Our robotics teaching labs run small wheeled robots and bench rigs, and we repair them ourselves.
We need a servo pan and tilt mount, complete with an ultrasonic distance sensor, for lessons on finding and tracking obstacles.

1. Quantity is 200 a year. The aim is €90 each, complete, with no large sum up front.
2. Pan covers 180°, 90° to each side of the base's length. Tilt covers 180°, from 30° below level to 150° above. Both reach 350°/s unloaded at 6 V.
3. It measures from 5 cm to 3 m. It must also hold a 100 g camera in the sensor's place.
4. The fixed base fits within 80 × 25 mm, leads aside. M3 screws hold it from below; we drill our plates to your pattern.
5. Nothing rises above 160 mm from the plate or swings beyond 100 mm from the pan axis, cables aside.
6. Mass is at most 220 g.
7. Our driver gives each axis a three-way latching plug connection of 2.5 mm pitch, 4.8 to 6 V, 2.5 A peak and a 50 Hz position pulse.
8. Sensor data uses our 5 V two-wire bus on RJ45 patch cables: contact 1 clock, 7 data, 3 and 5 supply, the even ones ground. The bus runs on to the next module. At least four addresses can be set by hand.
9. Students will grab it. It must survive 50 N square on the sensor's face, and a sideways or downward push there until the drive gives way.
10. Use is indoors, dry, at 10 to 35 °C.
11. Our technicians replace a drive or the sensor in 20 minutes, without soldering. Spare drives must come from several sources.
12. The maker is a small equipment firm with machining, sheet metal, printing, woodworking and electronics benches, and outside moulders, foundries, board makers and finishers.

## Design

**What the head asks of the drives**

1. **Load cases.** I set the sensor's face 83 mm from the tilt axis; decision 5 shows why.
   - Level, the camera asks 0.1 kg × 9.81 × 0.083 m = 0.08 N m. The head, estimated at 47 g and less than 60 mm out, adds at most 0.028 N m. Tilt therefore holds at most 0.11 N m.
   - Pan carries no steady torque. Camera and head have about 0.00084 kg m² of inertia. Reaching 350°/s (6.1 rad/s) in 0.05 s takes 0.10 N m.

2. **Standard-size servos, driven direct.** The driver's pulse output suits a hobby servo; a stepper would need another driver.
   - A micro servo stalls at roughly 0.2 N m. At a third of that for steady work it gives 0.07 N m, too little.
   - A 55 g metal-gear servo stalls at 1 N m and holds 0.33 N m steadily, three times the need. It draws 2 A at stall, within the 2.5 A supply.
   - Many makers sell this size with the 25-tooth spline, so spares are easy to find.
   - A hand overpowers it at 1 N m / 0.083 m = 12 N. That is the sideways and downward load case.

**A base no wider than its servo**

3. **The pan servo is the base.** A printed shell with 0.3 mm gaps fits the 25 mm limit with 2.2 mm walls, but takes more material and still holds the servo by its flanges. Instead, two identical feet stand under the servo's flanges. The base is about 68.5 × 20 mm, and the case hangs 2.8 mm above the plate.
   - The feet are printed in PETG. A mould at an assumed €4,000, spread over 600 sets, would add nearly €7 a set.
   - Each foot has one M3 insert in its sole. The two are 57 mm apart along the base and 12 mm across it.
   - With the head level and square to the base, the 50 N push acts 62 mm up and tips the base with 3.1 N m. If the screw 15.6 mm from the far edge takes it all, it pulls about 200 N. Over the insert's 63 mm² that is 3.2 MPa of shear.
   - The pan lead leaves the case where one foot stands. A channel in the foot folds the lead back on a slant, at a 4 mm bend radius, and lets it out at plate level.

**Crossing axes in little height**

4. **A bent cradle on the pan horn.** The tilt servo lies on its side in it, and the tilt axis crosses the pan axis 62 mm above the plate. The axis is 15 mm above the horn's face. That leaves 0.9 mm between the horn's screw heads and the servo above them.
   - Pan runs on the servo's own bearings. A turntable bearing would be stiffer, but adds cost and height.
   - Tilt gets a second support: a 3 × 8 × 4 flanged ball bearing in an ear opposite the servo. A single arm would hang the whole head from one side of the servo's shaft.
   - The flange lies inside the ear and the idler arm outside, so the bearing cannot leave either way.

5. **Two L-shaped arms, bridged by the circuit board.** A one-piece fork with its horn fitted must slide 3.3 mm along the spline. Only 1.6 mm lies between its idler leg and the ear. Separate arms avoid this, and the board replaces the fork's web.
   - The arms reach 58.5 mm from the tilt axis. The sockets behind the board then pass 45.5 mm from it, and the top of the cradle's tab reaches 39.8 mm. The gap is at least 5.7 mm when the head swings over backward.
   - At 30° below level, the drive arm clears the pan servo by at least 2.7 mm.

6. **Aluminium 5052-H32, 2 mm for the cradle and 3 mm for the arms.** Laser and brake need no dedicated tooling, which suits the price aim.
   - The three pieces weigh about 24 g. In steel of the same thickness they would weigh 70 g and bring the mount to about 250 g, over the limit.
   - If one arm takes the whole 12 N sideways, its 5.6 × 3 mm neck sees 12 × 34.3 / 8.4 = 49 MPa. The sheet yields at about 160 MPa.
   - With the head 60° above level, a sideways push reaches 24 N before pan gives way. That puts 98 MPa into the neck; a 2 mm neck would see 24 × 34.3 / 3.73 = 220 MPa.
   - In 1.5 mm steel the three pieces would still weigh 43 g. That adds 19 g, and only about 16 g is in hand.

**Sensor and bus on one small board**

7. **A bought HC-SR04 sensor on a carrier board.** It is rated for 2 to 400 cm. It plugs into a low socket, so it changes without soldering.
   - The 50 × 27 × 1.6 mm FR4 board carries a small controller (not drawn), two RJ45 sockets for the through bus, and a jumper with five address places.
   - A printed PLA mount holds the sensor on 4 mm spacers, over the drive arm's nut and its screw, which stands 3.4 mm out of the board.
   - One mount screw's 2.4 mm head lies under the sensor's board, between posts 2.5 mm high. A print can lose that 0.1 mm, so the first mounts must be checked there. If they touch, a low-head screw with a 2 mm head leaves 0.5 mm.
   - The sensor sits 5 mm off the board's middle. This leaves the idler arm's nut open from the front, so the head comes off with its sensor in place.

**Leads that must follow 180° of pan**

8. The pan lead stands still. The tilt lead is 320 mm long and hangs in a free loop; at the far end of pan its way round the base takes 255 mm. The patch cable also hangs free. Both servo leads end in the driver's latching plugs.

**Making**

- Feet: print on their side, so the layers run from sole to flange screws; drill the insert seats.
- Cradle: laser, bend, then make the bearing seat and servo holes in one set-up; anodise.
- Arms: laser, bend once, drill, anodise. Both share one outline.
- Board: etched, populated and soldered.
- Sensor mount: print flat, posts up; drill the screw pilots.
- Bought: servos, horns, bearing, sensor, connectors, inserts and fasteners.

**Assembly**

1. Melt in the inserts. Screw the pan servo to the far foot, then slide the near foot on over the folded lead and screw it down.
2. Press the bearing into the cradle and screw the horn loosely under it. Centre the pan servo, fit the cradle and tighten the centre screw. Set the middle, then tighten the horn's screws.
3. Fit the idler arm, shim and lock nut while the nut can be reached.
4. Lower in the tilt servo and bolt its flanges.
5. Build the head on the drive arm: horn (screws left loose), carrier, spacers, mount, sensor.
6. Centre the tilt servo, push the head onto its spline and fit the centre screw. Set the middle, then tighten the horn's screws. Screw the idler arm to the board.
7. Plug in and sweep both axes slowly.

For service, the sensor comes off with two screws. The tilt servo comes out once the head is off. The pan servo needs the tilt servo out first, because it covers the pan centre screw.

**Check against the brief**

The model still lacks three things called for below: the camera plate, the board's controller, and arms and a pan support sized for the largest push on the upright head.

1. Volume and price: not costed. Tool-free sheet and print work, the servo as base and bought modules serve the aim. Parts, making and assembly must be added up at 200 a year and held against €90 before release.
2. Travel: each servo's 180° just equals the need. Where it ends is to be tested before release, and a servo that falls short must give way to one that turns further. The 25-tooth spline sets the middle only to within 1.8°, with the horn turned to the best of its four positions. The rest is set at the horn screws before they are tightened. That takes 7 mm × sin 1.8° = 0.22 mm of play each way. Their 3.1 mm holes in the cradle and drive arm give 0.3 mm; 2.9 mm holes would give only 0.2 mm. Speed: the servo's rating, 350°/s at 6 V, has nothing in hand either and must be measured along with the travel.
3. Sensing range: met by rating, 2 to 400 cm against 5 cm to 3 m. Camera: missed as delivered, as there is no adapter for it. The torque suffices, 0.11 against 0.33 N m. A printed camera plate that takes the sensor mount's place on its two M3 screws must join the set and be tried with 100 g before release, at a small addition to the price. Its holes depend on the camera, which the labs have yet to name.
4. Base: met, 68.5 × 20 mm within 80 × 25 mm, with M3 screws from below.
5. Height: met, 145 of 160 mm with the head upright. Swing: met, 87 of 100 mm at the sensor's outer edge.
6. Mass: met as drawn. The pieces add up to about 204 g against 220 g, a little over the first estimate of 190 g. The controller and any stiffening must fit in what is left.
7. Driver: met, 2 A peak per servo and matching plugs.
8. Bus: met for the two sockets and five address places. The controller's circuit and program are still to be designed and tested.
9. Hands: missed for a sideways push on the head near upright; the rest is to be tested. A 50 N push on the can nearer the drive arm puts 46 N into that arm, and 46 × 10.25 / 8.4 = 56 MPa of bending at its tab. Twist adds to that. The printed mount is the least certain piece; if it cracks, its 2 mm plate must be made thicker. With the head raised, a sideways push has less lever on pan and can pass 12 N before the drive gives way. One neck yields at 160 × 8.4 / 34.3 = 39 N, and from about 72° above level pan holds against that much; upright, pan doesn't give way at all. The taper behind each neck is stressed nearly as high. The labs have yet to name the largest push there. If it is more than the arms bear, they must be made of still thicker sheet before release, within the 16 g in hand. That alone won't do: 39 N on the upright head also bends the pan servo's brass shaft, 5.4 mm at the spline's root and bored for M3, with 39 × 103 / 14 = 287 MPa, about where hard brass yields. Pan then needs a turntable bearing under the cradle, whose height and mass are still to be worked out.
10. Environment: met; PLA softens above 50 °C, and the labs reach 35 °C. The mount is open to dust.
11. Repair: no soldering, several servo sources; the 20 minutes are to be tested, above all for the pan servo. A spare servo needs the latching plug crimped on. A spare sensor must come with a straight header, cropped to 4.5 mm.

Trade-offs I accept, but for the first, which stays open:

- The head can drop when power is cut, as there is no brake. The labs have yet to say whether it may; if not, tilt needs a brake or a balancing spring.
- Only the servos' internal stops limit travel, and no angle returns to the host.
- Pan play at the sensor depends on the servo's bearings.
- The circuit board is structural, so a cracked board also disables the head.
- Loose on a table, the mount tips with the camera out sideways: 100 g × 73 mm against about 200 g × 10 mm at most. It must be screwed down for use.

design.py (build123d, millimetres) builds the pieces and their assembly, and ends with product, the parts list, where each made piece names the folder of its shop programs. Its other words: bodies: what moves as one, the first standing still; joins: how the copies of a body hold; joints: a tree, each at 0 in the pose drawn; cables: drawn only; order: each copy with the way it comes from, and how far; show: about six seconds of the product at work; stands: false if it is held, hung or bolted down; mounted: what a wall, door or bench holds; yearly: how many are made in a year; spec: the ratings, loads, sizes and flows of such a product; drives: what moves each axis; tools: tool points with their payload. Part 1 of 2:

FILE: design.py
"""Two standard servos, a bent cradle, two arms and an ultrasonic distance module."""

from math import cos, pi, radians, sin, sqrt, tan

from build123d import *


PAN_ANGLE = -7.5  # from the base's length
TILT_ANGLE = 26  # above level
TRAVEL = 180  # of each servo
TILT_LOWEST = -30

# Standard-size servo; its origin is on the shaft, at the underside of the flanges.
# Its motor, four gear stages, potentiometer and control board are inside the bought case.
CASE_L, CASE_W, CASE_R, FLANGE_R = 40.4, 20, 2, 1.5
CASE_DOWN, CASE_UP = 26.7, 8.3
SHAFT_FROM_END = 10.1
CASE_MID = SHAFT_FROM_END - CASE_L / 2
COVER_H, COVER_CHAMFER = 5, 1.6
TOP_SEAM, SEAM = -3.5, 0.25
FLANGE_L, FLANGE_W, FLANGE_T = 54.5, 19, 2.5
FLANGE_PITCH_X, FLANGE_PITCH_Y, FLANGE_HOLE, FLANGE_SLOT = 49.5, 10, 4.4, 2.6
RIB_W, RIB_H = 1.5, 2
DECK_L, DECK_W, DECK_H = 24, 18, 1.3  # raised roof over the gear train
DOME_X, DOME_D, LABEL_L, LABEL_W, MARK_DEPTH = -20, 15, 12, 16, 0.3
DIMPLE_X, DIMPLE_PITCH, DIMPLE = 6, 12.6, 5  # shallow pockets in the top's corners
ARCS_X, ARC_R, ARC_W, ARC_SPAN = (-5.5, -2), 4.5, 0.8, 100  # moulded into the bottom cover
THUMB_D = 5  # half-round notch at the label recess
GATE_X, GATE_D = -10, 3  # moulding gate in the bottom cover
COLLARS = [(19.4, 10.8), (13, 11.3), (10.8, 11.7)]  # diameter and top of the steps round the shaft
CASE_SCREW_X, CASE_SCREW_Y, CASE_SCREW_SEAT = 18.3, 7.5, 1.5
CASE_SCREW_D, CASE_SCREW_L, CASE_SCREW_HEAD = 2, 26, 3.6  # they reach the top case
SPLINE_D, SPLINE_ROOT, SPLINE_TEETH, SPLINE_TOP = 5.9, 5.4, 25, 15.4  # 25T servo spline
OUTPUT_FOOT, OUTPUT_TAP = 9.6, 4.8
LEAD_Z = 5.7 - CASE_DOWN
GROMMET_L, GROMMET_W, GROMMET_H, GROMMET_RIM = 4.5, 7, 4, 1.2
WIRE_D = 1.3

# Round aluminium horn, in the servo's coordinates; the sheet lies on its face, round its pilot
HORN_D, HORN_FACE = 20, 17.5
HORN_T, HUB_D, HUB_FOOT = 2.5, 9, 12.1
PILOT_D, PILOT_H, PILOT_BORE = 7.7, 1, 6
HORN_PCD, HORN_SCREW_L = 14, 6
PILOT_HOLE = 8

# Screw sizes
M2_5, M3, M4 = 2.5, 3, 4
M2_5_CLEAR, M3_CLOSE, M3_CLEAR, M4_CLOSE = 3.1, 3.2, 3.4, 4.1  # the first lets a horn turn 1.8 degrees either way
LEAD_IN = 0.4  # chamfer of the foot's side edges; also of the spline, the horn's hub and pilot and the RJ45 pegs
M3_AF, M3_NUT_H, M4_AF, M4_NUT_H = 5.5, 2.4, 7, 3.2
M3_COLLAR = 1.6  # what a lock nut's nylon ring adds
HEAD_STEP, HEAD_STEP_H = 0.2, 0.6  # plain shoulder under a knurled head

# Foot
FOOT_H, FOOT_W, FOOT_TOP, FOOT_SOLE, FOOT_R = 29.5, 20, 8.3, 14, 1.2
FOOT_GAP = 0.3  # to the servo's case
FOOT_X = CASE_L / 2 + FOOT_GAP
FOOT_SCREW_X = FLANGE_PITCH_X / 2 - FOOT_X
FOOT_SCREW_L = 10
FLANGE_INSERT_D, FLANGE_INSERT_L, FOOT_HOLE_DEPTH = 5, 8, 10  # M4 heat-set inserts, flush under the servo's flange
PLATE_SCREW, PLATE_HOLE_DEPTH = (8, 6), 6.5  # M3 fixing to a plate of the set, beside the lead's channel
INSERT_D, INSERT_L = 4, 5

# Channel in the foot. The flat lead folds back on a slant, half a turn of a helix, and so reaches the foot's corner
# without an edgewise bend. Its bend radius is FOLD_R / cos(FOLD_SKEW) ** 2, over three wire diameters.
CHANNEL_W, CHANNEL_FLOOR, CHANNEL_TOP, OUTLET_TOP = 4.8, 1, 11, 2.8
FOLD_SKEW, FOLD_PLAY = 22.5, 0.4
FOLD_X = GROMMET_L - FOOT_GAP
FOLD_R = (FOOT_H + LEAD_Z - CHANNEL_FLOOR - WIRE_D / 2) / 2
FOLD_ADVANCE = pi * FOLD_R * tan(radians(FOLD_SKEW))
FOLD = Pos(FOLD_X, 0, FOOT_H + LEAD_Z - FOLD_R) * Rot(0, 0, FOLD_SKEW)  # y is the fold's axis
OUTLET = FOLD * Pos(0, -FOLD_ADVANCE, -FOLD_R) * Rot(0, 0, 180 + FOLD_SKEW)  # x is the lead's way out
OUTLET_L = 6  # of the floor; past it the lead drops to the table

# Sheet pieces
SHEET, BEND_R = 2, 2
BEND_OUT = BEND_R + SHEET
ARM_SHEET, ARM_BEND_R = 3, 3
ARM_BEND_OUT = ARM_BEND_R + ARM_SHEET

# Cradle; its origin is on the pan axis, at the underside of the floor
CRADLE_L, CRADLE_D, CRADLE_H = 58, 41.4, 25.5
AXIS_H = 15  # tilt axis above the underside
TAB_Y, TAB_W, TAB_R = 13, 8.3, 3.5  # TAB_Y: the face that the servo's flanges lie on
TAB_X = (CRADLE_L - TAB_W) / 2
EAR_Y, EAR_W = TAB_Y - CRADLE_D, 20.6
FLOOR_FRONT, FLOOR_BACK, FLOOR_R = -9.5, 5, 4
FLOOR_Z = FOOT_H + HORN_FACE
TILT_Z = FLOOR_Z + AXIS_H

# Idler: flanged ball bearing F693ZZ; a DIN 988 shim keeps the arm off its outer ring.
# The flange lies inside the ear and the arm outside, so the bearing can't leave either way
BEARING_D, BEARING_W, BEARING_FLANGE_D, BEARING_FLANGE_T = 8, 4, 9.5, 0.9
BEARING_SEAT, SEAT_MOUTH = BEARING_D - 0.01, BEARING_D + 0.6  # reamed, and not masked: the anodising closes it to about N7
INNER_RING_D, SHIELD_D = 4.6, 6.8
SHIM_D, SHIM_T = 6, 0.5

# Carrier board, x across and y up as seen from the front
BOARD_L, BOARD_W, BOARD_T, BOARD_R = 50, 27, 1.6, 2.5
BOARD_HOLE_X, BOARD_HOLE_Y = 21.5, 10.5

# Arms; the origin is on the tilt axis, at the outer face
ARM_L, ARM_END_R, NECK_W = 58.5, 10.3, 5.6
ARM_BACK, NECK_INSIDE = BOARD_HOLE_Y + NECK_W / 2, BOARD_HOLE_Y - NECK_W / 2
BACK_ANGLE, THROAT_ANGLE, TAPER_ANGLE, NECK_FROM = 15, 45, 11.5, 48.5
BACK_R, THROAT_R = 20, 15
DRIVE_ARM_Y = TAB_Y + HORN_FACE + ARM_SHEET
BEARING_PROUD = BEARING_W - BEARING_FLANGE_T - SHEET  # outside the ear
IDLER_ARM_Y = EAR_Y - BEARING_PROUD - SHIM_T - ARM_SHEET
ARM_TAB_HOLE = (DRIVE_ARM_Y - IDLER_ARM_Y) / 2 - BOARD_HOLE_X

# RJ45 socket (8P8C, IEC 60603-7), mouth upward, latch toward the board.
# Pegs and pins have the pattern of the Amphenol 54602: from the parts' side, contact 1 is on the right, in the row next to the pegs.
JACK_W, JACK_L, JACK_H, JACK_PITCH = 15.2, 20, 13, 15.4
JACK_MOUTH_Y = BOARD_W / 2 + 1.5
MOUTH_W, MOUTH_H, MOUTH_DEPTH, MOUTH_Z = 11.9, 6.9, 14, 4
LATCH_W, LATCH_L, SHOULDER_W, SHOULDER_H, CONTACT_PITCH = 4.4, 5, 6.3, 1.6, 1.02
PEG_D, PEG_PITCH, PEG_BACK, PEG_HOLE = 3.1, 11.43, 8, 3.25
BARB_D, BARB_H, PEG_SLIT = 3.9, 1.4, 1  # the split pegs snap into the board
JACK_PIN_BACK, JACK_PIN_HOLE = PEG_BACK + 6.35, 0.9

# Headers
PITCH, FINE_PITCH = 2.54, 1.27
PIN, FINE_PIN, PIN_HOLE, FINE_PIN_HOLE = 0.6, 0.4, 1, 0.65
TAIL, FINE_TAIL = 3, 2.3
PIN_ROOT = 2  # how far a contact sits in its housing
SOCKET_ROW, SOCKET_MOUTH = 2.5, 0.9
ISP_AT, ISP_H = (-20.7, 4.9), 8.5  # programming socket, 2 x 3
SENSOR_SOCKET_H, FORK_T = 5, 0.15  # low socket that the sensor plugs into
ADDRESS_AT = (-18.9, -2.1)  # address header, 2 x 5
ADDRESS_W, ADDRESS_BAR, ADDRESS_H = 3.4, 1, 4.9
JUMPER = (1.2, 2.5, 4)

# Ultrasonic sensor HC-SR04
SENSOR_L, SENSOR_W, SENSOR_T, SENSOR_X = 45.5, 20.5, 1.2, 5
SENSOR_HOLE_X, SENSOR_HOLE_Y, SENSOR_HOLE = 20.5, 8.4, 1.9
CAN_D, CAN_H, CAN_MOUTH, CAN_PITCH, MESH_SUNK = 16, 13, 13.2, 26, 5.5
CAN_RIM_D, CAN_RIM_H = 17.2, 0.6
SENSOR_PIN_Y, SENSOR_PIN_OUT, MESH_PITCH = -8.7, 1.6, 1
SENSOR_PIN_L = 4.5  # of the straight header, cropped below its bar
CRYSTAL_Y, CRYSTAL, CHIP = 7.5, (10.5, 4, 3.5), (3.9, 8.7, 1.6)

# Sensor mount
SPACER_D, SPACER_H = 6, 4
MOUNT_T, MOUNT_L, MOUNT_W, MOUNT_R, LUG_BLEND = 2, 45, 22.4, 2, 4
NOTCH_W, NOTCH_Y = 15, -6.5  # clears the sensor's socket
POST_D, POST_H = 4.2, 2.5
REST_Y = 6  # two plain posts keep the sensor from rocking
SENSOR_SCREW_D, SENSOR_SCREW_L, POST_PILOT = 1.7, 5, 1.3
SENSOR_Z = SPACER_H + MOUNT_T + POST_H

# Plug of a servo lead
PLUG_L, PLUG_W, PLUG_H = 9, 16, 9.5
PLUG_PITCH, PLUG_ENTRY_Z = 2.5, 7
HOOK_L, HOOK_T, HOOK_H = 7, 3, 4
PLUG_BAND, NOSE_L, NOSE_STEP = 1.5, 1.2, 0.8
PLUG_PLACES = [(29.5, 134.8, 36), (10.5, 135, 62)]  # x, y and heading on the table: pan, tilt

ON_FLOOR = (Align.CENTER, Align.CENTER, Align.MIN)
HANGING = (Align.CENTER, Align.CENTER, Align.MAX)

FLANGE_HOLES = [(CASE_MID + i * FLANGE_PITCH_X / 2, j * FLANGE_PITCH_Y / 2) for i in (1, -1) for j in (-1, 1)]
CASE_SCREWS = [(CASE_MID + i * CASE_SCREW_X, j * CASE_SCREW_Y) for i in (1, -1) for j in (-1, 1)]
HORN_HOLES = [(HORN_PCD / 2 * cos(radians(a)), HORN_PCD / 2 * sin(radians(a))) for a in range(0, 360, 90)]
ARM_CORNERS = [(-BOARD_HOLE_X, BOARD_HOLE_Y), (BOARD_HOLE_X, -BOARD_HOLE_Y)]
MOUNT_CORNERS = [(-BOARD_HOLE_X, -BOARD_HOLE_Y), (BOARD_HOLE_X, BOARD_HOLE_Y)]
POSTS = [(SENSOR_X - SENSOR_HOLE_X, SENSOR_HOLE_Y), (SENSOR_X + SENSOR_HOLE_X, -SENSOR_HOLE_Y)]
RESTS = [(SENSOR_X - SENSOR_HOLE_X, -REST_Y), (SENSOR_X + SENSOR_HOLE_X, REST_Y)]
SENSOR_PINS = [((k - 1.5) * PITCH, SENSOR_PIN_Y) for k in range(4)]
JACK_PINS = [((3.5 - k) * FINE_PITCH, -JACK_PIN_BACK - k % 2 * PITCH) for k in range(8)]  # contacts 1 to 8
JACK_PEGS = [(i * PEG_PITCH / 2, -PEG_BACK) for i in (-1, 1)]
FOOT_HOLES = [(FOOT_SCREW_X, j * FLANGE_PITCH_Y / 2) for j in (-1, 1)]
ISP_PINS = [((k // 2 - 1) * PITCH, (k % 2 - 0.5) * PITCH) for k in range(6)]
ADDRESS_PINS = [((k // 2 - 2) * FINE_PITCH, (k % 2 - 0.5) * FINE_PITCH) for k in range(10)]


def from_behind(x, y):
    """A place on the carrier board as seen from its back, where its parts stand."""
    return -x, y


def shifted(points, by):
    return [(x + by[0], y + by[1]) for x, y in points]


JACKS = [(i * JACK_PITCH / 2, JACK_MOUTH_Y) for i in (-1, 1)]
SENSOR_PADS = [from_behind(*p) for p in shifted(SENSOR_PINS, (SENSOR_X, 0))]


def corners(sketch, points):
    """The vertices of a sketch that lie at these points."""
    return [sketch.vertices().sort_by_distance((*p, 0))[0] for p in points]


# ---------------------------------------------------------------- made pieces


def lead_channel():
    """Room for the pan lead. It is open toward the servo, and its round end turns the lead as the foot slides on."""
    fold_end = FOLD_R + WIRE_D / 2 + FOLD_PLAY
    mouth = GROMMET_W / 2 + FOOT_GAP
    with BuildPart() as channel:
        with BuildSketch(Plane.YZ):
            Polygon((CHANNEL_W / 2, CHANNEL_FLOOR), (CHANNEL_W / 2, CHANNEL_TOP), (-mouth, CHANNEL_TOP),
                    (-FOOT_W / 2, OUTLET_TOP), (-FOOT_W / 2, CHANNEL_FLOOR), align=None)
        extrude(amount=FOOT_SOLE, dir=(1, 0, 0))
        with BuildSketch(Plane(FOLD * Plane.XZ.location)) as end:
            with Locations((fold_end, -FOLD_R - WIRE_D / 2)):
                Rectangle(FOOT_W, CHANNEL_TOP - CHANNEL_FLOOR, align=(Align.MAX, Align.MIN))
            fillet(end.vertices().group_by(Axis.X)[-1], FOLD_R)
        extrude(amount=FOOT_W, both=True, mode=Mode.INTERSECT)
        with Locations(OUTLET), Locations((OUTLET_L, 0, 0)):
            Box(FOOT_W / 2, CHANNEL_W, CHANNEL_FLOOR + WIRE_D, align=(Align.MIN, Align.CENTER, Align.MAX))
        split(bisect_by=Plane(OUTLET * Plane.XZ.offset(-CHANNEL_W / 2).location), keep=Keep.TOP)
        with Locations((0, 0, FOOT_H + LEAD_Z)):
            Box(GROMMET_L, 2 * mouth, 2 * (CHANNEL_TOP - FOOT_H - LEAD_Z), align=(Align.MIN, Align.CENTER, Align.CENTER))
    return channel.part


def make_foot():
    """The origin is on the sole, in the middle of the edge next to the servo."""
    channel = lead_channel()
    with BuildPart() as foot:
        with BuildSketch(Plane.XZ) as side:
            Polygon((0, 0), (FOOT_SOLE, 0), (FOOT_TOP, FOOT_H), (0, FOOT_H), align=None)
            fillet(side.vertices(), FOOT_R)
        extrude(amount=FOOT_W / 2, both=True)
        chamfer(foot.faces().filter_by(Axis.Y).edges(), LEAD_IN)
        add(channel, mode=Mode.SUBTRACT)
        # seats of the heat-set inserts: two for the flange screws, one for a screw from the plate
        with Locations((0, 0, FOOT_H)), Locations(*FOOT_HOLES):
            Hole(FLANGE_INSERT_D / 2, FOOT_HOLE_DEPTH)
        with Locations(PLATE_SCREW):
            Cylinder(INSERT_D / 2, PLATE_HOLE_DEPTH, align=ON_FLOOR, mode=Mode.SUBTRACT)
    return foot.part


def bend_section(inside=BEND_R, outside=BEND_OUT):
    """Section of a square bend that starts at the origin, runs along +x and turns up."""
    with BuildSketch() as section:
        with Locations((0, outside)):
            Circle(outside)
            Circle(inside, mode=Mode.SUBTRACT)
        Rectangle(outside, outside, align=Align.MIN, mode=Mode.INTERSECT)
    return section.sketch


def cradle_floor():
    """The floor between its bends, with a lobe over the horn."""
    left, right = CASE_MID - CRADLE_L / 2, CASE_MID + CRADLE_L / 2
    lobe = sqrt((HORN_D / 2) ** 2 - FLOOR_BACK**2)
    with BuildSketch() as floor:
        with Locations((CASE_MID, FLOOR_FRONT)):
            Rectangle(CRADLE_L, FLOOR_BACK - FLOOR_FRONT, align=(Align.CENTER, Align.MIN))
            with GridLocations(2 * TAB_X, 0, 2, 1):
                Rectangle(TAB_W, TAB_Y - BEND_OUT - FLOOR_FRONT, align=(Align.CENTER, Align.MIN))
        Rectangle(EAR_W, -EAR_Y - BEND_OUT, align=(Align.CENTER, Align.MAX))
        Circle(HORN_D / 2)
        fillet(corners(floor, [(left, FLOOR_FRONT), (right, FLOOR_FRONT), (-EAR_W / 2, FLOOR_FRONT), (EAR_W / 2, FLOOR_FRONT)]), FLOOR_R)
        fillet(corners(floor, [(left + TAB_W, FLOOR_BACK), (-lobe, FLOOR_BACK)]), SHEET)
        fillet(corners(floor, [(right - TAB_W, FLOOR_BACK), (lobe, FLOOR_BACK)]), SHEET / 2)
        Circle(PILOT_HOLE / 2, mode=Mode.SUBTRACT)
    return floor.sketch


def cradle_ear():
    """The idler's ear above its bend; y is the height above the floor's underside."""
    with BuildSketch() as ear:
        with Locations((0, AXIS_H)):
            Circle(EAR_W / 2)
            Rectangle(EAR_W, AXIS_H - BEND_OUT, align=(Align.CENTER, Align.MAX))
    return ear.sketch


def cradle_tabs():
    """Both servo tabs above their bends."""
    with BuildSketch() as tabs:
        with Locations((CASE_MID, BEND_OUT)), GridLocations(2 * TAB_X, 0, 2, 1):
            Rectangle(TAB_W, CRADLE_H - BEND_OUT, align=(Align.CENTER, Align.MIN))
        fillet(tabs.vertices().group_by(Axis.Y)[-1], TAB_R)
    return tabs.sketch


def make_cradle():
    floor, ear, tabs, bend = cradle_floor(), cradle_ear(), cradle_tabs(), bend_section()
    with BuildPart() as cradle:
        extrude(floor, SHEET, dir=(0, 0, 1))
        with BuildSketch(Plane((0, EAR_Y + BEND_OUT, 0), x_dir=(0, -1, 0), z_dir=(-1, 0, 0))):
            add(bend)
        extrude(amount=EAR_W / 2, both=True)
        with BuildSketch(Plane.XZ.offset(-EAR_Y)):
            add(ear)
        extrude(amount=-SHEET)
        with Locations(Plane((0, EAR_Y + SHEET, AXIS_H), z_dir=(0, 1, 0))):
            CounterSinkHole(BEARING_SEAT / 2, SEAT_MOUTH / 2, SHEET, 90)  # seat of the F693ZZ
        for x in (CASE_MID - TAB_X, CASE_MID + TAB_X):
            with BuildSketch(Plane((x, TAB_Y - BEND_OUT, 0), x_dir=(0, 1, 0), z_dir=(1, 0, 0))):
                add(bend)
            extrude(amount=TAB_W / 2, both=True)
        with BuildSketch(Plane.XZ.offset(-TAB_Y)):
            add(tabs)
        extrude(amount=SHEET)
        # close holes for a standard servo's flanges, true to the bearing's seat: they hold the tilt shaft within 0.25 of its axis
        with Locations(Plane((0, TAB_Y, AXIS_H), x_dir=(1, 0, 0), z_dir=(0, 1, 0))), Locations(*FLANGE_HOLES):
            Hole(M4_CLOSE / 2, SHEET)
        with Locations(*HORN_HOLES):
            Cylinder(M2_5_CLEAR / 2, SHEET, align=ON_FLOOR, mode=Mode.SUBTRACT)
    return cradle.part


def arm_side(pivot_hole):
    """An arm up to its bend: a round end, a straight back and a throat that tapers to the neck."""
    back, throat, taper = radians(BACK_ANGLE), radians(THROAT_ANGLE), tan(radians(TAPER_ANGLE))
    back_start = (-ARM_END_R * sin(back), -ARM_END_R * cos(back))
    shoulder = (back_start[0] + (ARM_BACK + back_start[1]) / tan(back), -ARM_BACK)
    throat_start = (ARM_END_R * sin(throat), ARM_END_R * cos(throat))
    throat_x = (ARM_END_R / cos(throat) + NECK_INSIDE - taper * NECK_FROM) / (tan(throat) - taper)
    throat_end = (throat_x, taper * (NECK_FROM - throat_x) - NECK_INSIDE)
    neck, end = (NECK_FROM, -NECK_INSIDE), ARM_L - ARM_BEND_OUT
    with BuildSketch() as side:
        with BuildLine():
            Polyline(back_start, shoulder, (end, -ARM_BACK), (end, -NECK_INSIDE), neck, throat_end, throat_start)
            ThreePointArc(throat_start, (-ARM_END_R, 0), back_start)
        make_face()
        fillet(corners(side, [shoulder, neck]), BACK_R)
        fillet(corners(side, [throat_end]), THROAT_R)
        Circle(pivot_hole / 2, mode=Mode.SUBTRACT)
    return side.sketch


def arm_tab():
    """The tab that the carrier board lies on; y is the distance from the arm's outer face."""
    with BuildSketch() as tab:
        with Locations((-BOARD_HOLE_Y, ARM_TAB_HOLE)):
            Circle(NECK_W / 2)
            Rectangle(NECK_W, ARM_TAB_HOLE - ARM_BEND_OUT, align=(Align.CENTER, Align.MAX))
    return tab.sketch


def bent_arm(pivot_hole, screw_holes=()):
    side, tab, bend = arm_side(pivot_hole), arm_tab(), bend_section(ARM_BEND_R, ARM_BEND_OUT)
    with BuildPart() as arm:
        extrude(side, ARM_SHEET, dir=(0, 0, 1))
        with BuildSketch(Plane((ARM_L - ARM_BEND_OUT, -BOARD_HOLE_Y, 0), x_dir=(1, 0, 0), z_dir=(0, -1, 0))):
            add(bend)
        extrude(amount=NECK_W / 2, both=True)
        with BuildSketch(Plane.YZ.offset(ARM_L)):
            add(tab)
        extrude(amount=-ARM_SHEET)
        with Locations(Plane.YZ.offset(ARM_L)), Locations((-BOARD_HOLE_Y, ARM_TAB_HOLE)):
            Hole(M3_CLOSE / 2, ARM_SHEET)
        for place in screw_holes:
            with Locations(place):
                Cylinder(M2_5_CLEAR / 2, ARM_SHEET, align=ON_FLOOR, mode=Mode.SUBTRACT)
    return arm.part


def make_idler_arm():
    return bent_arm(M3_CLOSE)


def make_drive_arm():
    return bent_arm(PILOT_HOLE, HORN_HOLES)  # holes for the horn's pilot and its four screws


def make_carrier_board():
    """The bare board; its parts stand on +z, which is the module's back."""
    drilled = [
        (M3_CLEAR, ARM_CORNERS + MOUNT_CORNERS),
        (PEG_HOLE, [p for jack in JACKS for p in shifted(JACK_PEGS, jack)]),
        (JACK_PIN_HOLE, [p for jack in JACKS for p in shifted(JACK_PINS, jack)]),
        (PIN_HOLE, SENSOR_PADS + shifted(ISP_PINS, from_behind(*ISP_AT))),
        (FINE_PIN_HOLE, shifted(ADDRESS_PINS, from_behind(*ADDRESS_AT))),
    ]
    with BuildPart() as board:
        with BuildSketch():
            RectangleRounded(BOARD_L, BOARD_W, BOARD_R)
            for d, places in drilled:
                with Locations(*places):
                    Circle(d / 2, mode=Mode.SUBTRACT)
        extrude(amount=BOARD_T)
    return board.part


def make_sensor_mount():
    """A plate with a lug at two corners, and four posts under the sensor of which two take its screws."""
    notch_left, lug_edge = SENSOR_X - NOTCH_W / 2, -BOARD_HOLE_Y - SPACER_D / 2
    with BuildPart() as mount:
        with BuildSketch() as plate:
            with Locations((SENSOR_X, 0)):
                RectangleRounded(MOUNT_L, MOUNT_W, MOUNT_R)
            with Locations(*MOUNT_CORNERS):
                Circle(SPACER_D / 2)
            Polygon((-BOARD_HOLE_X, lug_edge), (notch_left, lug_edge + 1), (notch_left, NOTCH_Y), (-BOARD_HOLE_X + SPACER_D, NOTCH_Y), (-BOARD_HOLE_X, lug_edge + SPACER_D), align=None)
            with Locations((SENSOR_X, NOTCH_Y)):
                Rectangle(NOTCH_W, MOUNT_W, align=(Align.CENTER, Align.MAX), mode=Mode.SUBTRACT)
            fillet(corners(plate, [(notch_left, NOTCH_Y), (notch_left + NOTCH_W, NOTCH_Y)]), MOUNT_R)
            fillet(corners(plate, [(SENSOR_X - MOUNT_L / 2, NOTCH_Y)]), LUG_BLEND)
            with Locations(*MOUNT_CORNERS):
                Circle(M3_CLEAR / 2, mode=Mode.SUBTRACT)
        extrude(amount=MOUNT_T)
        with Locations(*POSTS, *RESTS):
            Cylinder(POST_D / 2, MOUNT_T + POST_H, align=ON_FLOOR)
        with Locations(*POSTS):
            Cylinder(POST_PILOT / 2, MOUNT_T + POST_H, align=ON_FLOOR, mode=Mode.SUBTRACT)
    return mount.part


# ---------------------------------------------------------------- servo and horn, bought


def make_servo_case():
    with BuildPart() as case:
        with BuildSketch(Plane.XY.offset(-CASE_DOWN)):
            with Locations((CASE_MID, 0)):
                RectangleRounded(CASE_L, CASE_W, CASE_R)
        extrude(amount=CASE_DOWN + CASE_UP)
        chamfer(case.edges().group_by(Axis.Z)[0], COVER_CHAMFER)
        fillet(case.edges().group_by(Axis.Z)[-1], 0.8)
        # seams between bottom cover, middle and top case
        for z in (COVER_H - CASE_DOWN, TOP_SEAM):
            with BuildSketch(Plane.XY.offset(z)):
                with Locations((CASE_MID, 0)):
                    Rectangle(CASE_L + 1, CASE_W + 1)
                    RectangleRounded(CASE_L - 2 * SEAM, CASE_W - 2 * SEAM, CASE_R - SEAM, mode=Mode.SUBTRACT)
            extrude(amount=SEAM, mode=Mode.SUBTRACT)
        # slotted flanges and their ribs
        with BuildSketch():
            with Locations((CASE_MID, 0)):
                RectangleRounded(FLANGE_L, FLANGE_W, FLANGE_R)
                with GridLocations(FLANGE_L, FLANGE_PITCH_Y, 2, 2):
                    Rectangle(FLANGE_L - FLANGE_PITCH_X, FLANGE_SLOT, mode=Mode.SUBTRACT)
            with Locations(*FLANGE_HOLES):
                Circle(FLANGE_HOLE / 2, mode=Mode.SUBTRACT)
        extrude(amount=FLANGE_T)
        with BuildSketch(Plane.XZ):
            with Locations((CASE_MID, FLANGE_T)):
                Polygon((-FLANGE_L / 2, 0), (FLANGE_L / 2, 0), (CASE_L / 2, RIB_H), (-CASE_L / 2, RIB_H), align=None)
        extrude(amount=RIB_W / 2, both=True)
        # corner pockets, gear roof with its label recess, and the collars
        with Locations((DIMPLE_X, 0, CASE_UP)), GridLocations(0, DIMPLE_PITCH, 1, 2):
            Box(DIMPLE, DIMPLE, MARK_DEPTH, align=HANGING, mode=Mode.SUBTRACT)
        with BuildSketch(Plane.XY.offset(CASE_UP)):
            RectangleRounded(DECK_L, DECK_W, 1, align=(Align.MAX, Align.CENTER))
            with Locations((DOME_X, 0)):
                Circle(DOME_D / 2)
        extrude(amount=DECK_H)
        with Locations((-DECK_L + 1, 0, CASE_UP + DECK_H)):
            Box(LABEL_L, LABEL_W, MARK_DEPTH, align=(Align.MIN, Align.CENTER, Align.MAX), mode=Mode.SUBTRACT)
            with Locations((LABEL_L - THUMB_D / 4, 0)):
                Hole(THUMB_D / 2, MARK_DEPTH)
        for d, top in COLLARS:
            Cylinder(d / 2, top, align=ON_FLOOR)
            chamfer(case.edges().group_by(Axis.Z)[-1], 0.3)
        with Locations((0, 0, OUTPUT_FOOT)):
            Cylinder(SPLINE_D / 2 + 0.05, SPLINE_TOP, align=ON_FLOOR, mode=Mode.SUBTRACT)
        # screw seats, the gate and the two arcs in the bottom cover
        with Locations((0, 0, -CASE_DOWN)):
            with Locations(*CASE_SCREWS):
                Cylinder(CASE_SCREW_HEAD / 2 + 0.5, CASE_SCREW_SEAT, align=ON_FLOOR, mode=Mode.SUBTRACT)
                Cylinder(CASE_SCREW_D / 2, CASE_SCREW_SEAT + CASE_SCREW_L + 1, align=ON_FLOOR, mode=Mode.SUBTRACT)
        with BuildSketch(Plane.XY.offset(-CASE_DOWN)):
            for x in ARCS_X:
                with BuildLine(mode=Mode.PRIVATE) as arc:
                    CenterArc((x, 0), ARC_R, -ARC_SPAN / 2, ARC_SPAN)
                SlotArc(arc.line.edge(), ARC_W)
            with Locations((GATE_X, 0)):
                Circle(GATE_D / 2)
        extrude(amount=MARK_DEPTH, mode=Mode.SUBTRACT)
        with Locations((SHAFT_FROM_END, 0, LEAD_Z)):
            Box(2 * GROMMET_RIM, GROMMET_W - 2, GROMMET_H - 1, mode=Mode.SUBTRACT)  # the grommet's seat
    return case.part


def make_servo_screw():
    return pan_head_screw(CASE_SCREW_D, CASE_SCREW_L, CASE_SCREW_HEAD, CASE_SCREW_SEAT)


def make_servo_grommet():
    with BuildPart() as grommet:
        with Locations((SHAFT_FROM_END, 0, LEAD_Z)):
            Box(2 * GROMMET_RIM, GROMMET_W - 2, GROMMET_H - 1)
        with BuildSketch(Plane((SHAFT_FROM_END, 0, LEAD_Z), x_dir=(0, 1, 0), z_dir=(1, 0, 0))):
            RectangleRounded(GROMMET_W, GROMMET_H, 0.5)
        extrude(amount=GROMMET_RIM)
        for x, less in ((GROMMET_RIM, 1.1), (GROMMET_L, 1.7)):
            with BuildSketch(Plane((SHAFT_FROM_END + x, 0, LEAD_Z), x_dir=(0, 1, 0), z_dir=(1, 0, 0))):
                RectangleRounded(GROMMET_W - less, GROMMET_H - less + 0.4, 0.8)
        loft()
        with Locations((SHAFT_FROM_END, 0, LEAD_Z)):
            Box(GROMMET_L, 3 * WIRE_D + 0.1, WIRE_D + 0.1, align=(Align.MIN, Align.CENTER, Align.CENTER), mode=Mode.SUBTRACT)
    return grommet.part


def serration(outside, root, teeth):
    """Section of a spline or a straight knurl."""
    step, radii = radians(180 / teeth), [outside / 2, root / 2] * teeth
    with BuildSketch() as section:
        Polygon(*[(r * cos(k * step), r * sin(k * step)) for k, r in enumerate(radii)], align=None)
    return section.sketch


def make_servo_output():
    spline = serration(SPLINE_D, SPLINE_ROOT, SPLINE_TEETH)
    with BuildPart() as output:
        with Locations((0, 0, OUTPUT_FOOT)):
            Cylinder(SPLINE_D / 2, COLLARS[-1][1] - OUTPUT_FOOT, align=ON_FLOOR)
        with BuildSketch(Plane.XY.offset(SPLINE_TOP)):
            add(spline)
        extrude(amount=OUTPUT_FOOT - SPLINE_TOP)
        with BuildSketch(Plane.XZ):
            with Locations((SPLINE_D / 2, SPLINE_TOP)):
                RegularPolygon(LEAD_IN, 4)
        revolve(axis=Axis.Z, mode=Mode.SUBTRACT)
        with Locations((0, 0, SPLINE_TOP)):
            Hole(M3 / 2, OUTPUT_TAP)
    return output.part


def make_horn():
    spline = serration(SPLINE_D, SPLINE_ROOT, SPLINE_TEETH)
    with BuildPart() as horn:
        with Locations((0, 0, HUB_FOOT)):
            Cylinder(HUB_D / 2, HORN_FACE - HUB_FOOT, align=ON_FLOOR)
        chamfer(horn.edges().group_by(Axis.Z)[0], LEAD_IN)
        with Locations((0, 0, HORN_FACE)):
            Cylinder(HORN_D / 2, HORN_T, align=HANGING)
            Cylinder(PILOT_D / 2, PILOT_H, align=ON_FLOOR)
        chamfer(horn.edges().group_by(Axis.Z)[-1], LEAD_IN)
        with BuildSketch(Plane.XY.offset(HUB_FOOT)):
            add(spline)
        extrude(amount=SPLINE_TOP - HUB_FOOT, mode=Mode.SUBTRACT)
        with Locations((0, 0, HORN_FACE + PILOT_H)):
            CounterBoreHole(M3_CLOSE / 2, PILOT_BORE / 2, PILOT_H)
        with Locations((0, 0, HORN_FACE)), Locations(*HORN_HOLES):
            Hole(M2_5 / 2, HORN_T)  # tapped
    return horn.part


def make_plug():
    """The lead enters at -x; the contacts and the latch hook, which keys it, face +x."""
    hook_top = (PLUG_L / 2 + HOOK_L, PLUG_H - HOOK_H / 2)
    with BuildPart() as plug:
        Box(PLUG_L, PLUG_W, PLUG_H, align=ON_FLOOR)
        chamfer(plug.edges().filter_by(Axis.Y), 0.6)
        # seam in front of the rear band, and the stepped nose
        for x, length, step in ((PLUG_BAND - PLUG_L / 2, SEAM, SEAM), (PLUG_L / 2 - NOSE_L, NOSE_L, NOSE_STEP)):
            with BuildSketch(Plane.YZ.offset(x)), Locations((0, PLUG_H / 2)):
                Rectangle(PLUG_W, PLUG_H)
                Rectangle(PLUG_W - 2 * step, PLUG_H - 2 * step, mode=Mode.SUBTRACT)
            extrude(amount=length, mode=Mode.SUBTRACT)
        with BuildSketch(Plane.XZ.offset(PLUG_W / 2 - 1.5)) as hook:
            with Locations(hook_top):
                Rectangle(HOOK_L, HOOK_H, align=Align.MAX)
                Rectangle(HOOK_T, 1.5 * HOOK_H, align=Align.MAX)
            fillet(corners(hook, [hook_top]), 1.5)
        extrude(amount=-HOOK_T)
        with BuildSketch(Plane.YZ):
            with Locations((PLUG_PITCH / 2, PLUG_ENTRY_Z)), GridLocations(PLUG_PITCH, 0, 3, 1):
                Rectangle(1.2, 1.2)  # contact ways
        extrude(amount=PLUG_L / 2, mode=Mode.SUBTRACT)
        with Locations((-PLUG_L / 2, 0, PLUG_ENTRY_Z)):
            Box(4, 3 * WIRE_D + 1, WIRE_D + 0.6, mode=Mode.SUBTRACT)
    return plug.part


# ---------------------------------------------------------------- sensor and sockets, bought


def make_sensor_board():
    with BuildPart() as board:
        with BuildSketch():
            Rectangle(SENSOR_L, SENSOR_W)
            with GridLocations(2 * SENSOR_HOLE_X, 2 * SENSOR_HOLE_Y, 2, 2):
                Circle(SENSOR_HOLE / 2, mode=Mode.SUBTRACT)
            with Locations(*SENSOR_PINS):
                Circle(PIN_HOLE / 2, mode=Mode.SUBTRACT)
        extrude(amount=SENSOR_T)
    return board.part


def make_sensor_can():
    with BuildPart() as can:
        Cylinder(CAN_D / 2, CAN_H, align=ON_FLOOR)
        fillet(can.edges().group_by(Axis.Z)[-1], 0.6)
        Cylinder(CAN_RIM_D / 2, CAN_RIM_H, align=ON_FLOOR)
        with Locations((0, 0, CAN_H)):
            Hole(CAN_MOUTH / 2, CAN_H / 2)
    return can.part


def make_sensor_mesh():
    with BuildPart() as mesh:
        with Locations((0, 0, CAN_H / 2)):
            Cylinder(CAN_MOUTH / 2, CAN_H / 2 - 0.1, align=ON_FLOOR)
        with Locations((0, 0, CAN_H)):
            Hole(CAN_MOUTH / 2 - 0.3, MESH_SUNK)
        with BuildSketch(Plane.XY.offset(CAN_H - MESH_SUNK)):
            with GridLocations(MESH_PITCH, 0, 11, 1):
                Rectangle(0.4, CAN_MOUTH)
            Circle(CAN_MOUTH / 2 - 0.6, mode=Mode.INTERSECT)
        extrude(amount=-0.3, mode=Mode.SUBTRACT)
    return mesh.part


def make_sensor_crystal():
    with BuildPart() as crystal:  # HC-49S between the cans
        with BuildSketch(Plane.XY.offset(SENSOR_T)):
            with Locations((0, CRYSTAL_Y)):
                SlotOverall(*CRYSTAL[:2])
        extrude(amount=CRYSTAL[2])
        fillet(crystal.edges().group_by(Axis.Z)[-1], 0.5)
    return crystal.part


def make_sensor_chips():
    with BuildPart() as chips:  # driver, controller, amplifier and the header's bar
        with GridLocations(CAN_PITCH / 2, 0, 3, 1):
            Box(*CHIP, align=HANGING)
        with BuildSketch():
            with Locations(*SENSOR_PINS):
                Rectangle(PITCH, PITCH)
                Rectangle(PIN, PIN, mode=Mode.SUBTRACT)
        extrude(amount=-PITCH)
    return chips.part


def soldered_pins(places, side, hole, end, joint, tip):
    """Square pins from z = end to z = tip, each with a cone of solder that stands on z = joint and points to the tip."""
    with BuildPart() as pins:
        with Locations(*places):
            with Locations((0, 0, (end + tip) / 2)):
                Box(side, side, abs(tip - end))
            with Locations(Location((0, 0, joint), (0 if tip > end else 180, 0, 0))):
                Cone(0.8 * hole, 0.45 * hole, hole, align=ON_FLOOR)
    return pins.part


def make_sensor_pins():
    return soldered_pins(SENSOR_PINS, PIN, PIN_HOLE, -PITCH - SENSOR_PIN_L, SENSOR_T, SENSOR_T + SENSOR_PIN_OUT)


def make_bus_socket():
    """The origin is on the board, under the middle of the mouth."""
    with BuildPart() as socket:
        Box(JACK_W, JACK_L, JACK_H, align=(Align.CENTER, Align.MAX, Align.MIN))
        with BuildSketch(Plane.XZ):
            with Locations((0, MOUTH_Z)):
                Rectangle(MOUTH_W, MOUTH_H, align=(Align.CENTER, Align.MIN))
                Rectangle(SHOULDER_W, SHOULDER_H, align=(Align.CENTER, Align.MAX))
        extrude(amount=MOUTH_DEPTH, mode=Mode.SUBTRACT)
        Box(LATCH_W, LATCH_L, MOUTH_Z, align=(Align.CENTER, Align.MAX, Align.MIN), mode=Mode.SUBTRACT)  # the latch's way
        with Locations(*JACK_PEGS):
            Cylinder(PEG_D / 2, BOARD_T, align=HANGING)
            with Locations((0, 0, -BOARD_T)):
                Cone(PEG_D / 2 - LEAD_IN, BARB_D / 2, BARB_H, align=HANGING)
            Box(BARB_D, PEG_SLIT, BOARD_T + BARB_H, align=HANGING, mode=Mode.SUBTRACT)
            with GridLocations(PEG_D + PEG_SLIT / 2, 0, 2, 1):
                Box(PEG_SLIT, BARB_D, BOARD_T + BARB_H, align=HANGING, mode=Mode.SUBTRACT)
        with Locations(*JACK_PINS):
            Box(FINE_PIN, FINE_PIN, PIN_ROOT, align=ON_FLOOR, mode=Mode.SUBTRACT)
    return socket.part


def make_bus_contacts():
    tails = soldered_pins(JACK_PINS, FINE_PIN, JACK_PIN_HOLE, PIN_ROOT, -BOARD_T, -TAIL)
    roof = MOUTH_Z + MOUTH_H
    with BuildPart() as contacts:
        add(tails)
        with BuildSketch(*[Plane.YZ.offset((k - 3.5) * CONTACT_PITCH) for k in range(8)]):
            Polygon((-3, roof), (-12, roof - 2.5), (-12, roof - 2.1), (-4.4, roof), align=None)
        extrude(amount=FINE_PIN / 2, both=True)
    return contacts.part


def pin_socket(places, rows, height, root):
    """The housing of a 2.54 pitch socket, lying along x."""
    with BuildPart() as socket:
        with Locations((Vector(places[0]) + Vector(places[-1])) / 2):
            Box(len(places) // rows * PITCH, rows * SOCKET_ROW, height, align=ON_FLOOR)
        with Locations((0, 0, height)), Locations(*places):
            Box(SOCKET_MOUTH, SOCKET_MOUTH, height - root, align=HANGING, mode=Mode.SUBTRACT)
            Box(PIN, PIN, height, align=HANGING, mode=Mode.SUBTRACT)
    return socket.part


def make_programming_socket():
    return pin_socket(ISP_PINS, 2, ISP_H, PIN_ROOT)


def make_programming_contacts():
    return soldered_pins(ISP_PINS, PIN, PIN_HOLE, PIN_ROOT, -BOARD_T, -TAIL)


def make_sensor_socket():
    return pin_socket(SENSOR_PINS, 1, SENSOR_SOCKET_H, PIN)


def make_sensor_contacts():
    """Four forks that grip the sensor's pins."""
    tails = soldered_pins(SENSOR_PINS, PIN, PIN_HOLE, PIN, -BOARD_T, -TAIL)
    with BuildPart() as contacts:
        add(tails)
        with Locations((0, 0, PIN)), Locations(*SENSOR_PINS):
            Box(PIN + 2 * FORK_T, PIN, SENSOR_SOCKET_H - 2 * PIN, align=ON_FLOOR)
            with Locations((0, 0, 2 * FORK_T)):
                Box(PIN, PIN, SENSOR_SOCKET_H, align=ON_FLOOR, mode=Mode.SUBTRACT)
    return contacts.part


def make_address_header():
    with BuildPart() as bar:
        with BuildSketch():
            Rectangle(5 * FINE_PITCH, ADDRESS_W)
            with Locations(*ADDRESS_PINS):
                Rectangle(FINE_PIN, FINE_PIN, mode=Mode.SUBTRACT)
        extrude(amount=ADDRESS_BAR)
    return bar.part


def make_address_pins():
    return soldered_pins(ADDRESS_PINS, FINE_PIN, FINE_PIN_HOLE, ADDRESS_H, -BOARD_T, -FINE_TAIL)


def make_jumper():
    with BuildPart() as jumper:
        Box(*JUMPER, align=ON_FLOOR)
        with GridLocations(0, FINE_PITCH, 1, 2):
            Box(FINE_PIN, FINE_PIN, JUMPER[2], align=ON_FLOOR, mode=Mode.SUBTRACT)
    return jumper.part


# ---------------------------------------------------------------- standard parts


def cap_screw(d, length, head, key, knurled=False):
    """ISO 4762."""
    knurl = serration(head - 0.02, head - 0.14, 24)
    with BuildPart() as screw:
        Cylinder(head / 2, d, align=ON_FLOOR)
        chamfer(screw.edges().group_by(Axis.Z)[-1], d / 12)
        Cylinder(d / 2, length, align=HANGING)
        chamfer(screw.edges().group_by(Axis.Z)[0], d / 10)
        with BuildSketch(Plane.XY.offset(d)):
            RegularPolygon(key / 2, 6, major_radius=False)
        extrude(amount=-0.55 * d, mode=Mode.SUBTRACT)
        if knurled:
            with BuildSketch():
                Circle(head)
                add(knurl, mode=Mode.SUBTRACT)
            extrude(amount=0.75 * d, mode=Mode.SUBTRACT)
            with BuildSketch():
                Circle(head)
                Circle(head / 2 - HEAD_STEP, mode=Mode.SUBTRACT)
            extrude(amount=HEAD_STEP_H, mode=Mode.SUBTRACT)
    return screw.part


def pan_head_screw(d, length, head, height):
    """ISO 7045, with a cross recess."""
    with BuildPart() as screw:
        Cylinder(head / 2, height, align=ON_FLOOR)
        fillet(screw.edges().group_by(Axis.Z)[-1], 0.4 * height)
        Cylinder(d / 2, length, align=HANGING)
        chamfer(screw.edges().group_by(Axis.Z)[0], d / 10)
        with BuildSketch(Plane.XY.offset(height)):
            Rectangle(0.55 * head, 0.13 * head)
            Rectangle(0.13 * head, 0.55 * head)
        extrude(amount=-0.6 * height, mode=Mode.SUBTRACT)
    return screw.part


def hex_nut(d, across_flats, height, collar=0):
    """ISO 4032; with a collar, ISO 10511."""
    corner = across_flats / sqrt(3)
    with BuildPart() as nut:
        Cylinder(corner + 0.05, height, align=ON_FLOOR)
        chamfer(nut.edges().filter_by(GeomType.CIRCLE), corner + 0.1 - across_flats / 2)
        with BuildSketch():
            RegularPolygon(corner, 6)
        extrude(amount=height, mode=Mode.INTERSECT)
        if collar:
            Cylinder(across_flats / 2 - 0.15, height + collar, align=ON_FLOOR)
            fillet(nut.edges().group_by(Axis.Z)[-1], 0.4)
        Hole(d / 2)
    return nut.part


def ring(outside, bore, height):
    with BuildPart() as part:
        Cylinder(outside / 2, height, align=ON_FLOOR)
        Hole(bore / 2)
    return part.part


def make_foot_screw():
    return cap_screw(M4, FOOT_SCREW_L, 7, 3, knurled=True)


def make_flange_screw():
    return cap_screw(M4, 8, 7, 3, knurled=True)


def make_idler_screw():
    return cap_screw(M3, 12, 5.5, 2.5)


def m3_screw(length):
    return pan_head_screw(M3, length, 5.6, 2.4)


def make_horn_screw():
    return pan_head_screw(M2_5, HORN_SCREW_L, 5, 2.1)


def make_sensor_screw():
    return pan_head_screw(SENSOR_SCREW_D, SENSOR_SCREW_L, 3.2, 1.4)


def make_round_nut():
    """DIN 546."""
    with BuildPart() as nut:
        Cylinder(3, 2.5, align=ON_FLOOR)
        chamfer(nut.edges().group_by(Axis.Z)[-1], 0.3)
        Hole(M3 / 2)
        with Locations((0, 0, 2.5)):
            Box(1.2, 6, 0.8, align=HANGING, mode=Mode.SUBTRACT)
    return nut.part


def heat_set_insert(d, outside, length):
    with BuildPart() as insert:
        Cylinder(outside / 2, length, align=HANGING)
        Hole(d / 2)
    return insert.part


def make_insert():
    return heat_set_insert(M3, INSERT_D, INSERT_L)


def make_flange_insert():
    return heat_set_insert(M4, FLANGE_INSERT_D, FLANGE_INSERT_L)


def make_bearing_inner():
    return ring(INNER_RING_D, M3, BEARING_W)


def make_bearing_outer():
    with BuildPart() as outer:
        Cylinder(BEARING_D / 2, BEARING_W, align=ON_FLOOR)
        chamfer(outer.edges().group_by(Axis.Z)[-1], 0.3)
        Cylinder(BEARING_FLANGE_D / 2, BEARING_FLANGE_T, align=ON_FLOOR)
        Hole(INNER_RING_D / 2 + 0.05)
        with Locations((0, 0, 0), (0, 0, BEARING_W)):
            Cylinder(SHIELD_D / 2, 0.6, mode=Mode.SUBTRACT)
    return outer.part


# ---------------------------------------------------------------- frames

FLIP = Rot(180, 0, 0)
Z_TO_Y, Z_TO_MINUS_Y = Rot(-90, 0, 0), Rot(90, 0, 0)
PAN = Rot(0, 0, PAN_ANGLE)
TILT = PAN * Pos(0, 0, TILT_Z) * Rot(0, -TILT_ANGLE, 0)  # x along the arms, y along the tilt axis
FEET = [Pos(CASE_MID, 0, 0) * Rot(0, 0, turn) * Pos(FOOT_X, 0, 0) for turn in (0, 180)]
PAN_SERVO = Pos(0, 0, FOOT_H)
TILT_SERVO = PAN * Pos(0, TAB_Y, TILT_Z) * Z_TO_Y
SERVOS = [PAN_SERVO, TILT_SERVO]
OUTPUTS = [PAN * PAN_SERVO, TILT * Pos(0, TAB_Y, 0) * Z_TO_Y]
IDLER = TILT * Pos(0, IDLER_ARM_Y, 0) * Z_TO_Y  # z inward from the idler arm's outer face
BEARING = IDLER * Pos(0, 0, ARM_SHEET + SHIM_T + BEARING_W) * FLIP
FRONT = TILT * Plane((ARM_L + BOARD_T, (DRIVE_ARM_Y + IDLER_ARM_Y) / 2, 0), x_dir=(0, 1, 0), z_dir=(1, 0, 0)).location
BACK = FRONT * Rot(0, 180, 0)
PARTS_SIDE = BACK * Pos(0, 0, BOARD_T)
ADDRESS = PARTS_SIDE * Pos(*from_behind(*ADDRESS_AT), 0)
SENSOR = FRONT * Pos(SENSOR_X, 0, SENSOR_Z)
PLUGS = [Pos(x, y, 0) * Rot(0, 0, heading) for x, y, heading in PLUG_PLACES]


def point(frame, *at):
    return [round(v, 3) for v in (frame * Pos(*at)).position]


def way(frame, *along):
    return [round(v, 4) for v in ((frame * Pos(*along)).position - frame.position).normalized()]


def copies(name, first, last=None):
    return [f"{name}-{k}" for k in (range(1, first + 1) if last is None else range(first, last + 1))]


def flat_lead(stations):
    """Three wires side by side through stations: (body, frame, place, heading, the way from orange to brown)."""
    wires = []
    for k, colour in ((1, "#5a3420"), (0, "#d42814"), (-1, "#f5a018")):
        through = []
        for body, frame, at, heading, across in stations:
            along = Vector(heading).normalized()
            aside = Vector(across) / along.cross(Vector(across)).length
            through.append([body, point(frame, *(Vector(at) + aside * k * WIRE_D)), way(frame, *along)])
        wires.append({"d": WIRE_D, "finish": f"{colour} plastic", "through": through})
    return wires


def fold_station(degrees):
    """The pan lead so far round its fold in the near foot."""
    turn = radians(degrees)
    at = (FOLD_R * sin(turn), -FOLD_ADVANCE * turn / pi, FOLD_R * cos(turn))
    return "base", FEET[0] * FOLD, at, (cos(turn), -tan(radians(FOLD_SKEW)), -sin(turn)), (0, -1, 0)

TABLE = Location()
PAN_LEAD = [
    ("base", PAN_SERVO, (SHAFT_FROM_END, 0, LEAD_Z), (1, 0, 0), (0, -1, 0)),
    *[fold_station(degrees) for degrees in range(0, 181, 20)],
    ("base", FEET[0] * OUTLET, (OUTLET_L, 0, 0), (1, 0, 0), (0, 1, 0)),
    ("base", TABLE, (5, -15.7, 1), (-0.7, -0.72, 0), (1, -1, -0.2)),
    ("base", TABLE, (-4, -24, 1.7), (-1, -0.35, 0.03), (0, -1, -0.7)),
    ("base", TABLE, (-30, -25, 3.2), (-1, 0.1, 0.1), (0, -1, -0.7)),
    ("base", TABLE, (-57, -20.3, 7.3), (-1, 0.45, 0.35), (-0.6, -0.6, -0.5)),
    ("base", TABLE, (-65, -11, 11), (-0.35, 1, 0.25), (-0.3, 0, -1)),
    ("base", TABLE, (-65, 19, 9), (0.25, 1, -0.15), (0, 0, -1)),
    ("base", TABLE, (-22.3, 75.4, 2.1), (0.6, 0.8, 0), (0, 0, -1)),
    ("base", TABLE, (4.5, 112.5, 6.2), (0.7, 0.75, 0.2), (0, 0, -1)),
    ("base", TABLE, (17, 123, 9), (0.8, 0.6, 0), (0.3, -0.3, -1)),
    ("base", PLUGS[0], (-PLUG_L / 2, 0, PLUG_ENTRY_Z), (1, 0, 0), (0, -1, 0)),
    ("base", PLUGS[0], (2 - PLUG_L / 2, 0, PLUG_ENTRY_Z), (1, 0, 0), (0, -1, 0)),
]
TILT_LEAD = [
    ("cradle", TILT_SERVO, (SHAFT_FROM_END, 0, LEAD_Z), (1, 0, 0), (0, -1, 0)),
    ("cradle", TILT_SERVO, (SHAFT_FROM_END + GROMMET_L, 0, LEAD_Z), (1, 0, 0), (0, -1, 0)),
    ("cradle", TABLE, (18, -30, 51.7), (-0.37, -0.7, -0.56), (0, 0, 1)),
    ("base", TABLE, (-54, 0, 24.4), (0.25, 1, 0), (0, 0, 1)),
    ("base", TABLE, (-59, 26, 20.4), (-0.4, 1, -0.3), (0, 0, 1)),
    ("base", TABLE, (-73, 62, 8), (0, 1, -0.25), (1, 0, 0.6)),
    ("base", TABLE, (-55, 78, 2.6), (1, -0.1, 0), (0, -1, -0.3)),
    ("base", TABLE, (-27, 81, 3.6), (0.65, 0.75, 0.05), (0.5, -0.3, -1)),
    ("base", TABLE, (2.5, 117, 7.8), (0.45, 0.9, 0.05), (0.5, -0.3, -1)),
    ("base", PLUGS[1], (-PLUG_L / 2, 0, PLUG_ENTRY_Z), (1, 0, 0), (0, -1, 0)),
    ("base", PLUGS[1], (2 - PLUG_L / 2, 0, PLUG_ENTRY_Z), (1, 0, 0), (0, -1, 0)),
]

if __name__ == "__main__":
    foot, servo_case, servo_screw, grommet = make_foot(), make_servo_case(), make_servo_screw(), make_servo_grommet()
    output, horn, horn_screw, plug = make_servo_output(), make_horn(), make_horn_screw(), make_plug()
    foot_screw, flange_screw, sensor_screw = make_foot_screw(), make_flange_screw(), make_sensor_screw()
    m4_nut, m3_nut, round_nut = hex_nut(M4, M4_AF, M4_NUT_H), hex_nut(M3, M3_AF, M3_NUT_H), make_round_nut()
    flange_insert, insert = make_flange_insert(), make_insert()
    short_screw, arm_screw, mount_screw = m3_screw(6), m3_screw(8), m3_screw(12)
    shim, spacer = ring(SHIM_D, M3, SHIM_T), ring(SPACER_D, M3_CLOSE, SPACER_H)
    socket, contacts, can, mesh = make_bus_socket(), make_bus_contacts(), make_sensor_can(), make_sensor_mesh()
    cans = [SENSOR * Pos(i * CAN_PITCH / 2, 0, SENSOR_T) for i in (-1, 1)]
    assembly = Compound(children=[
        *[place * foot for place in FEET],  # Foot
        *[place * servo_case for place in SERVOS],  # Servo case
        *[place * output for place in OUTPUTS],  # Servo output
        *[place * grommet for place in SERVOS],  # Servo grommet
        *[place * Pos(x, y, CASE_SCREW_SEAT - CASE_DOWN) * FLIP * servo_screw for place in SERVOS for x, y in CASE_SCREWS],  # Servo screw
        *[Pos(x, y, FOOT_H + FLANGE_T) * foot_screw for x, y in FLANGE_HOLES],  # Foot screw
        *[Pos(x, y, FOOT_H) * flange_insert for x, y in FLANGE_HOLES],  # Flange insert
        *[place * Pos(*PLATE_SCREW) * FLIP * insert for place in FEET],  # Insert
        *[place * horn for place in OUTPUTS],  # Horn
        *[place * Pos(x, y, HORN_FACE + sheet) * horn_screw for place, sheet in zip(OUTPUTS, (SHEET, ARM_SHEET)) for x, y in HORN_HOLES],  # Horn screw
        *[place * Pos(0, 0, HORN_FACE) * short_screw for place in OUTPUTS],  # M3x6 screw
        PAN * Pos(0, 0, FLOOR_Z) * make_cradle(),  # Cradle-1
        *[TILT_SERVO * Pos(x, y, FLANGE_T) * flange_screw for x, y in FLANGE_HOLES],  # Flange screw
        *[TILT_SERVO * Pos(x, y, -SHEET - M4_NUT_H) * m4_nut for x, y in FLANGE_HOLES],  # M4 nut
        BEARING * make_bearing_outer(),  # Bearing outer-1
        BEARING * make_bearing_inner(),  # Bearing inner-1
        IDLER * Pos(0, 0, ARM_SHEET) * shim,  # Shim-1
        IDLER * FLIP * make_idler_screw(),  # Idler screw-1
        IDLER * Pos(0, 0, ARM_SHEET + SHIM_T + BEARING_W) * hex_nut(M3, M3_AF, M3_NUT_H, M3_COLLAR),  # Lock nut-1
        IDLER * make_idler_arm(),  # Idler arm-1
        TILT * Pos(0, DRIVE_ARM_Y, 0) * Z_TO_MINUS_Y * make_drive_arm(),  # Drive arm-1
        BACK * make_carrier_board(),  # Carrier board-1
        *[FRONT * Pos(x, y, -BOARD_T - ARM_SHEET) * FLIP * arm_screw for x, y in ARM_CORNERS],  # M3x8 screw
        *[FRONT * Pos(x, y, 0) * m3_nut for x, y in ARM_CORNERS],  # M3 nut
        *[PARTS_SIDE * Pos(x, y, 0) * socket for x, y in JACKS],  # Bus socket
        *[PARTS_SIDE * Pos(x, y, 0) * contacts for x, y in JACKS],  # Bus contacts
        PARTS_SIDE * Pos(*from_behind(*ISP_AT), 0) * make_programming_socket(),  # Programming socket-1
        PARTS_SIDE * Pos(*from_behind(*ISP_AT), 0) * make_programming_contacts(),  # Programming contacts-1
        ADDRESS * make_address_header(),  # Address header-1
        ADDRESS * make_address_pins(),  # Address pins-1
        ADDRESS * Pos(ADDRESS_PINS[0][0], 0, ADDRESS_BAR) * make_jumper(),  # Jumper-1
        FRONT * Pos(SENSOR_X, 0, 0) * make_sensor_socket(),  # Sensor socket-1
        FRONT * Pos(SENSOR_X, 0, 0) * make_sensor_contacts(),  # Sensor contacts-1
        *[FRONT * Pos(x, y, 0) * spacer for x, y in MOUNT_CORNERS],  # Spacer
        FRONT * Pos(0, 0, SPACER_H) * make_sensor_mount(),  # Sensor mount-1
        *[FRONT * Pos(x, y, SPACER_H + MOUNT_T) * mount_screw for x, y in MOUNT_CORNERS],  # Mount screw
        *[FRONT * Pos(x, y, -BOARD_T) * FLIP * round_nut for x, y in MOUNT_CORNERS],  # Round nut
        SENSOR * make_sensor_board(),  # Sensor board-1
        *[place * can for place in cans],  # Sensor can
        *[place * mesh for place in cans],  # Sensor mesh
        SENSOR * make_sensor_crystal(),  # Sensor crystal-1
        SENSOR * make_sensor_chips(),  # Sensor chips-1
        SENSOR * make_sensor_pins(),  # Sensor pins-1
        *[FRONT * Pos(x, y, SENSOR_Z + SENSOR_T) * sensor_screw for x, y in POSTS],  # Sensor screw
        *[place * plug for place in PLUGS],  # Plug
    ])

SERVO = "hobby servo standard 55 g, metal gears, 1 N m, 6 V 2 A"
HC_SR04 = "ultrasonic distance sensor HC-SR04 with a straight header, 5 V 15 mA"
RJ45 = "RJ45 socket 8P8C, unshielded, side entry, latch down, snap-in pegs, 1.5 A"
SOCKET_2X3 = "board socket, 2 rows of 3, 2.54 pitch, 8.5 high, 3 A, as soldered"
SOCKET_1X4 = "low board socket, 1 row of 4, 2.54 pitch, 5 high, 3 A, as soldered"
HEADER_2X5 = "pin strip, 2 rows of 5, 1.27 pitch, 1 A, as soldered"
F693 = "flanged ball bearing F693ZZ, 3 x 8 x 4"
BRIGHT, BLACK, ANODISED = "nickel", "#161618 plastic", "#1a1a1c anodised"
STALL, NO_LOAD_SPEED = 1, 350  # N m and degrees a second, at 6 V

UP, DOWN = [0, 0, 1], [0, 0, -1]
FAR, NEAR = way(PAN, 0, 1, 0), way(PAN, 0, -1, 0)
AHEAD, BEHIND = way(TILT, 1, 0, 0), way(TILT, -1, 0, 0)
PAN_SERVO_PARTS = ["Servo case-1", "Servo output-1", "Servo grommet-1", *copies("Servo screw", 4)]
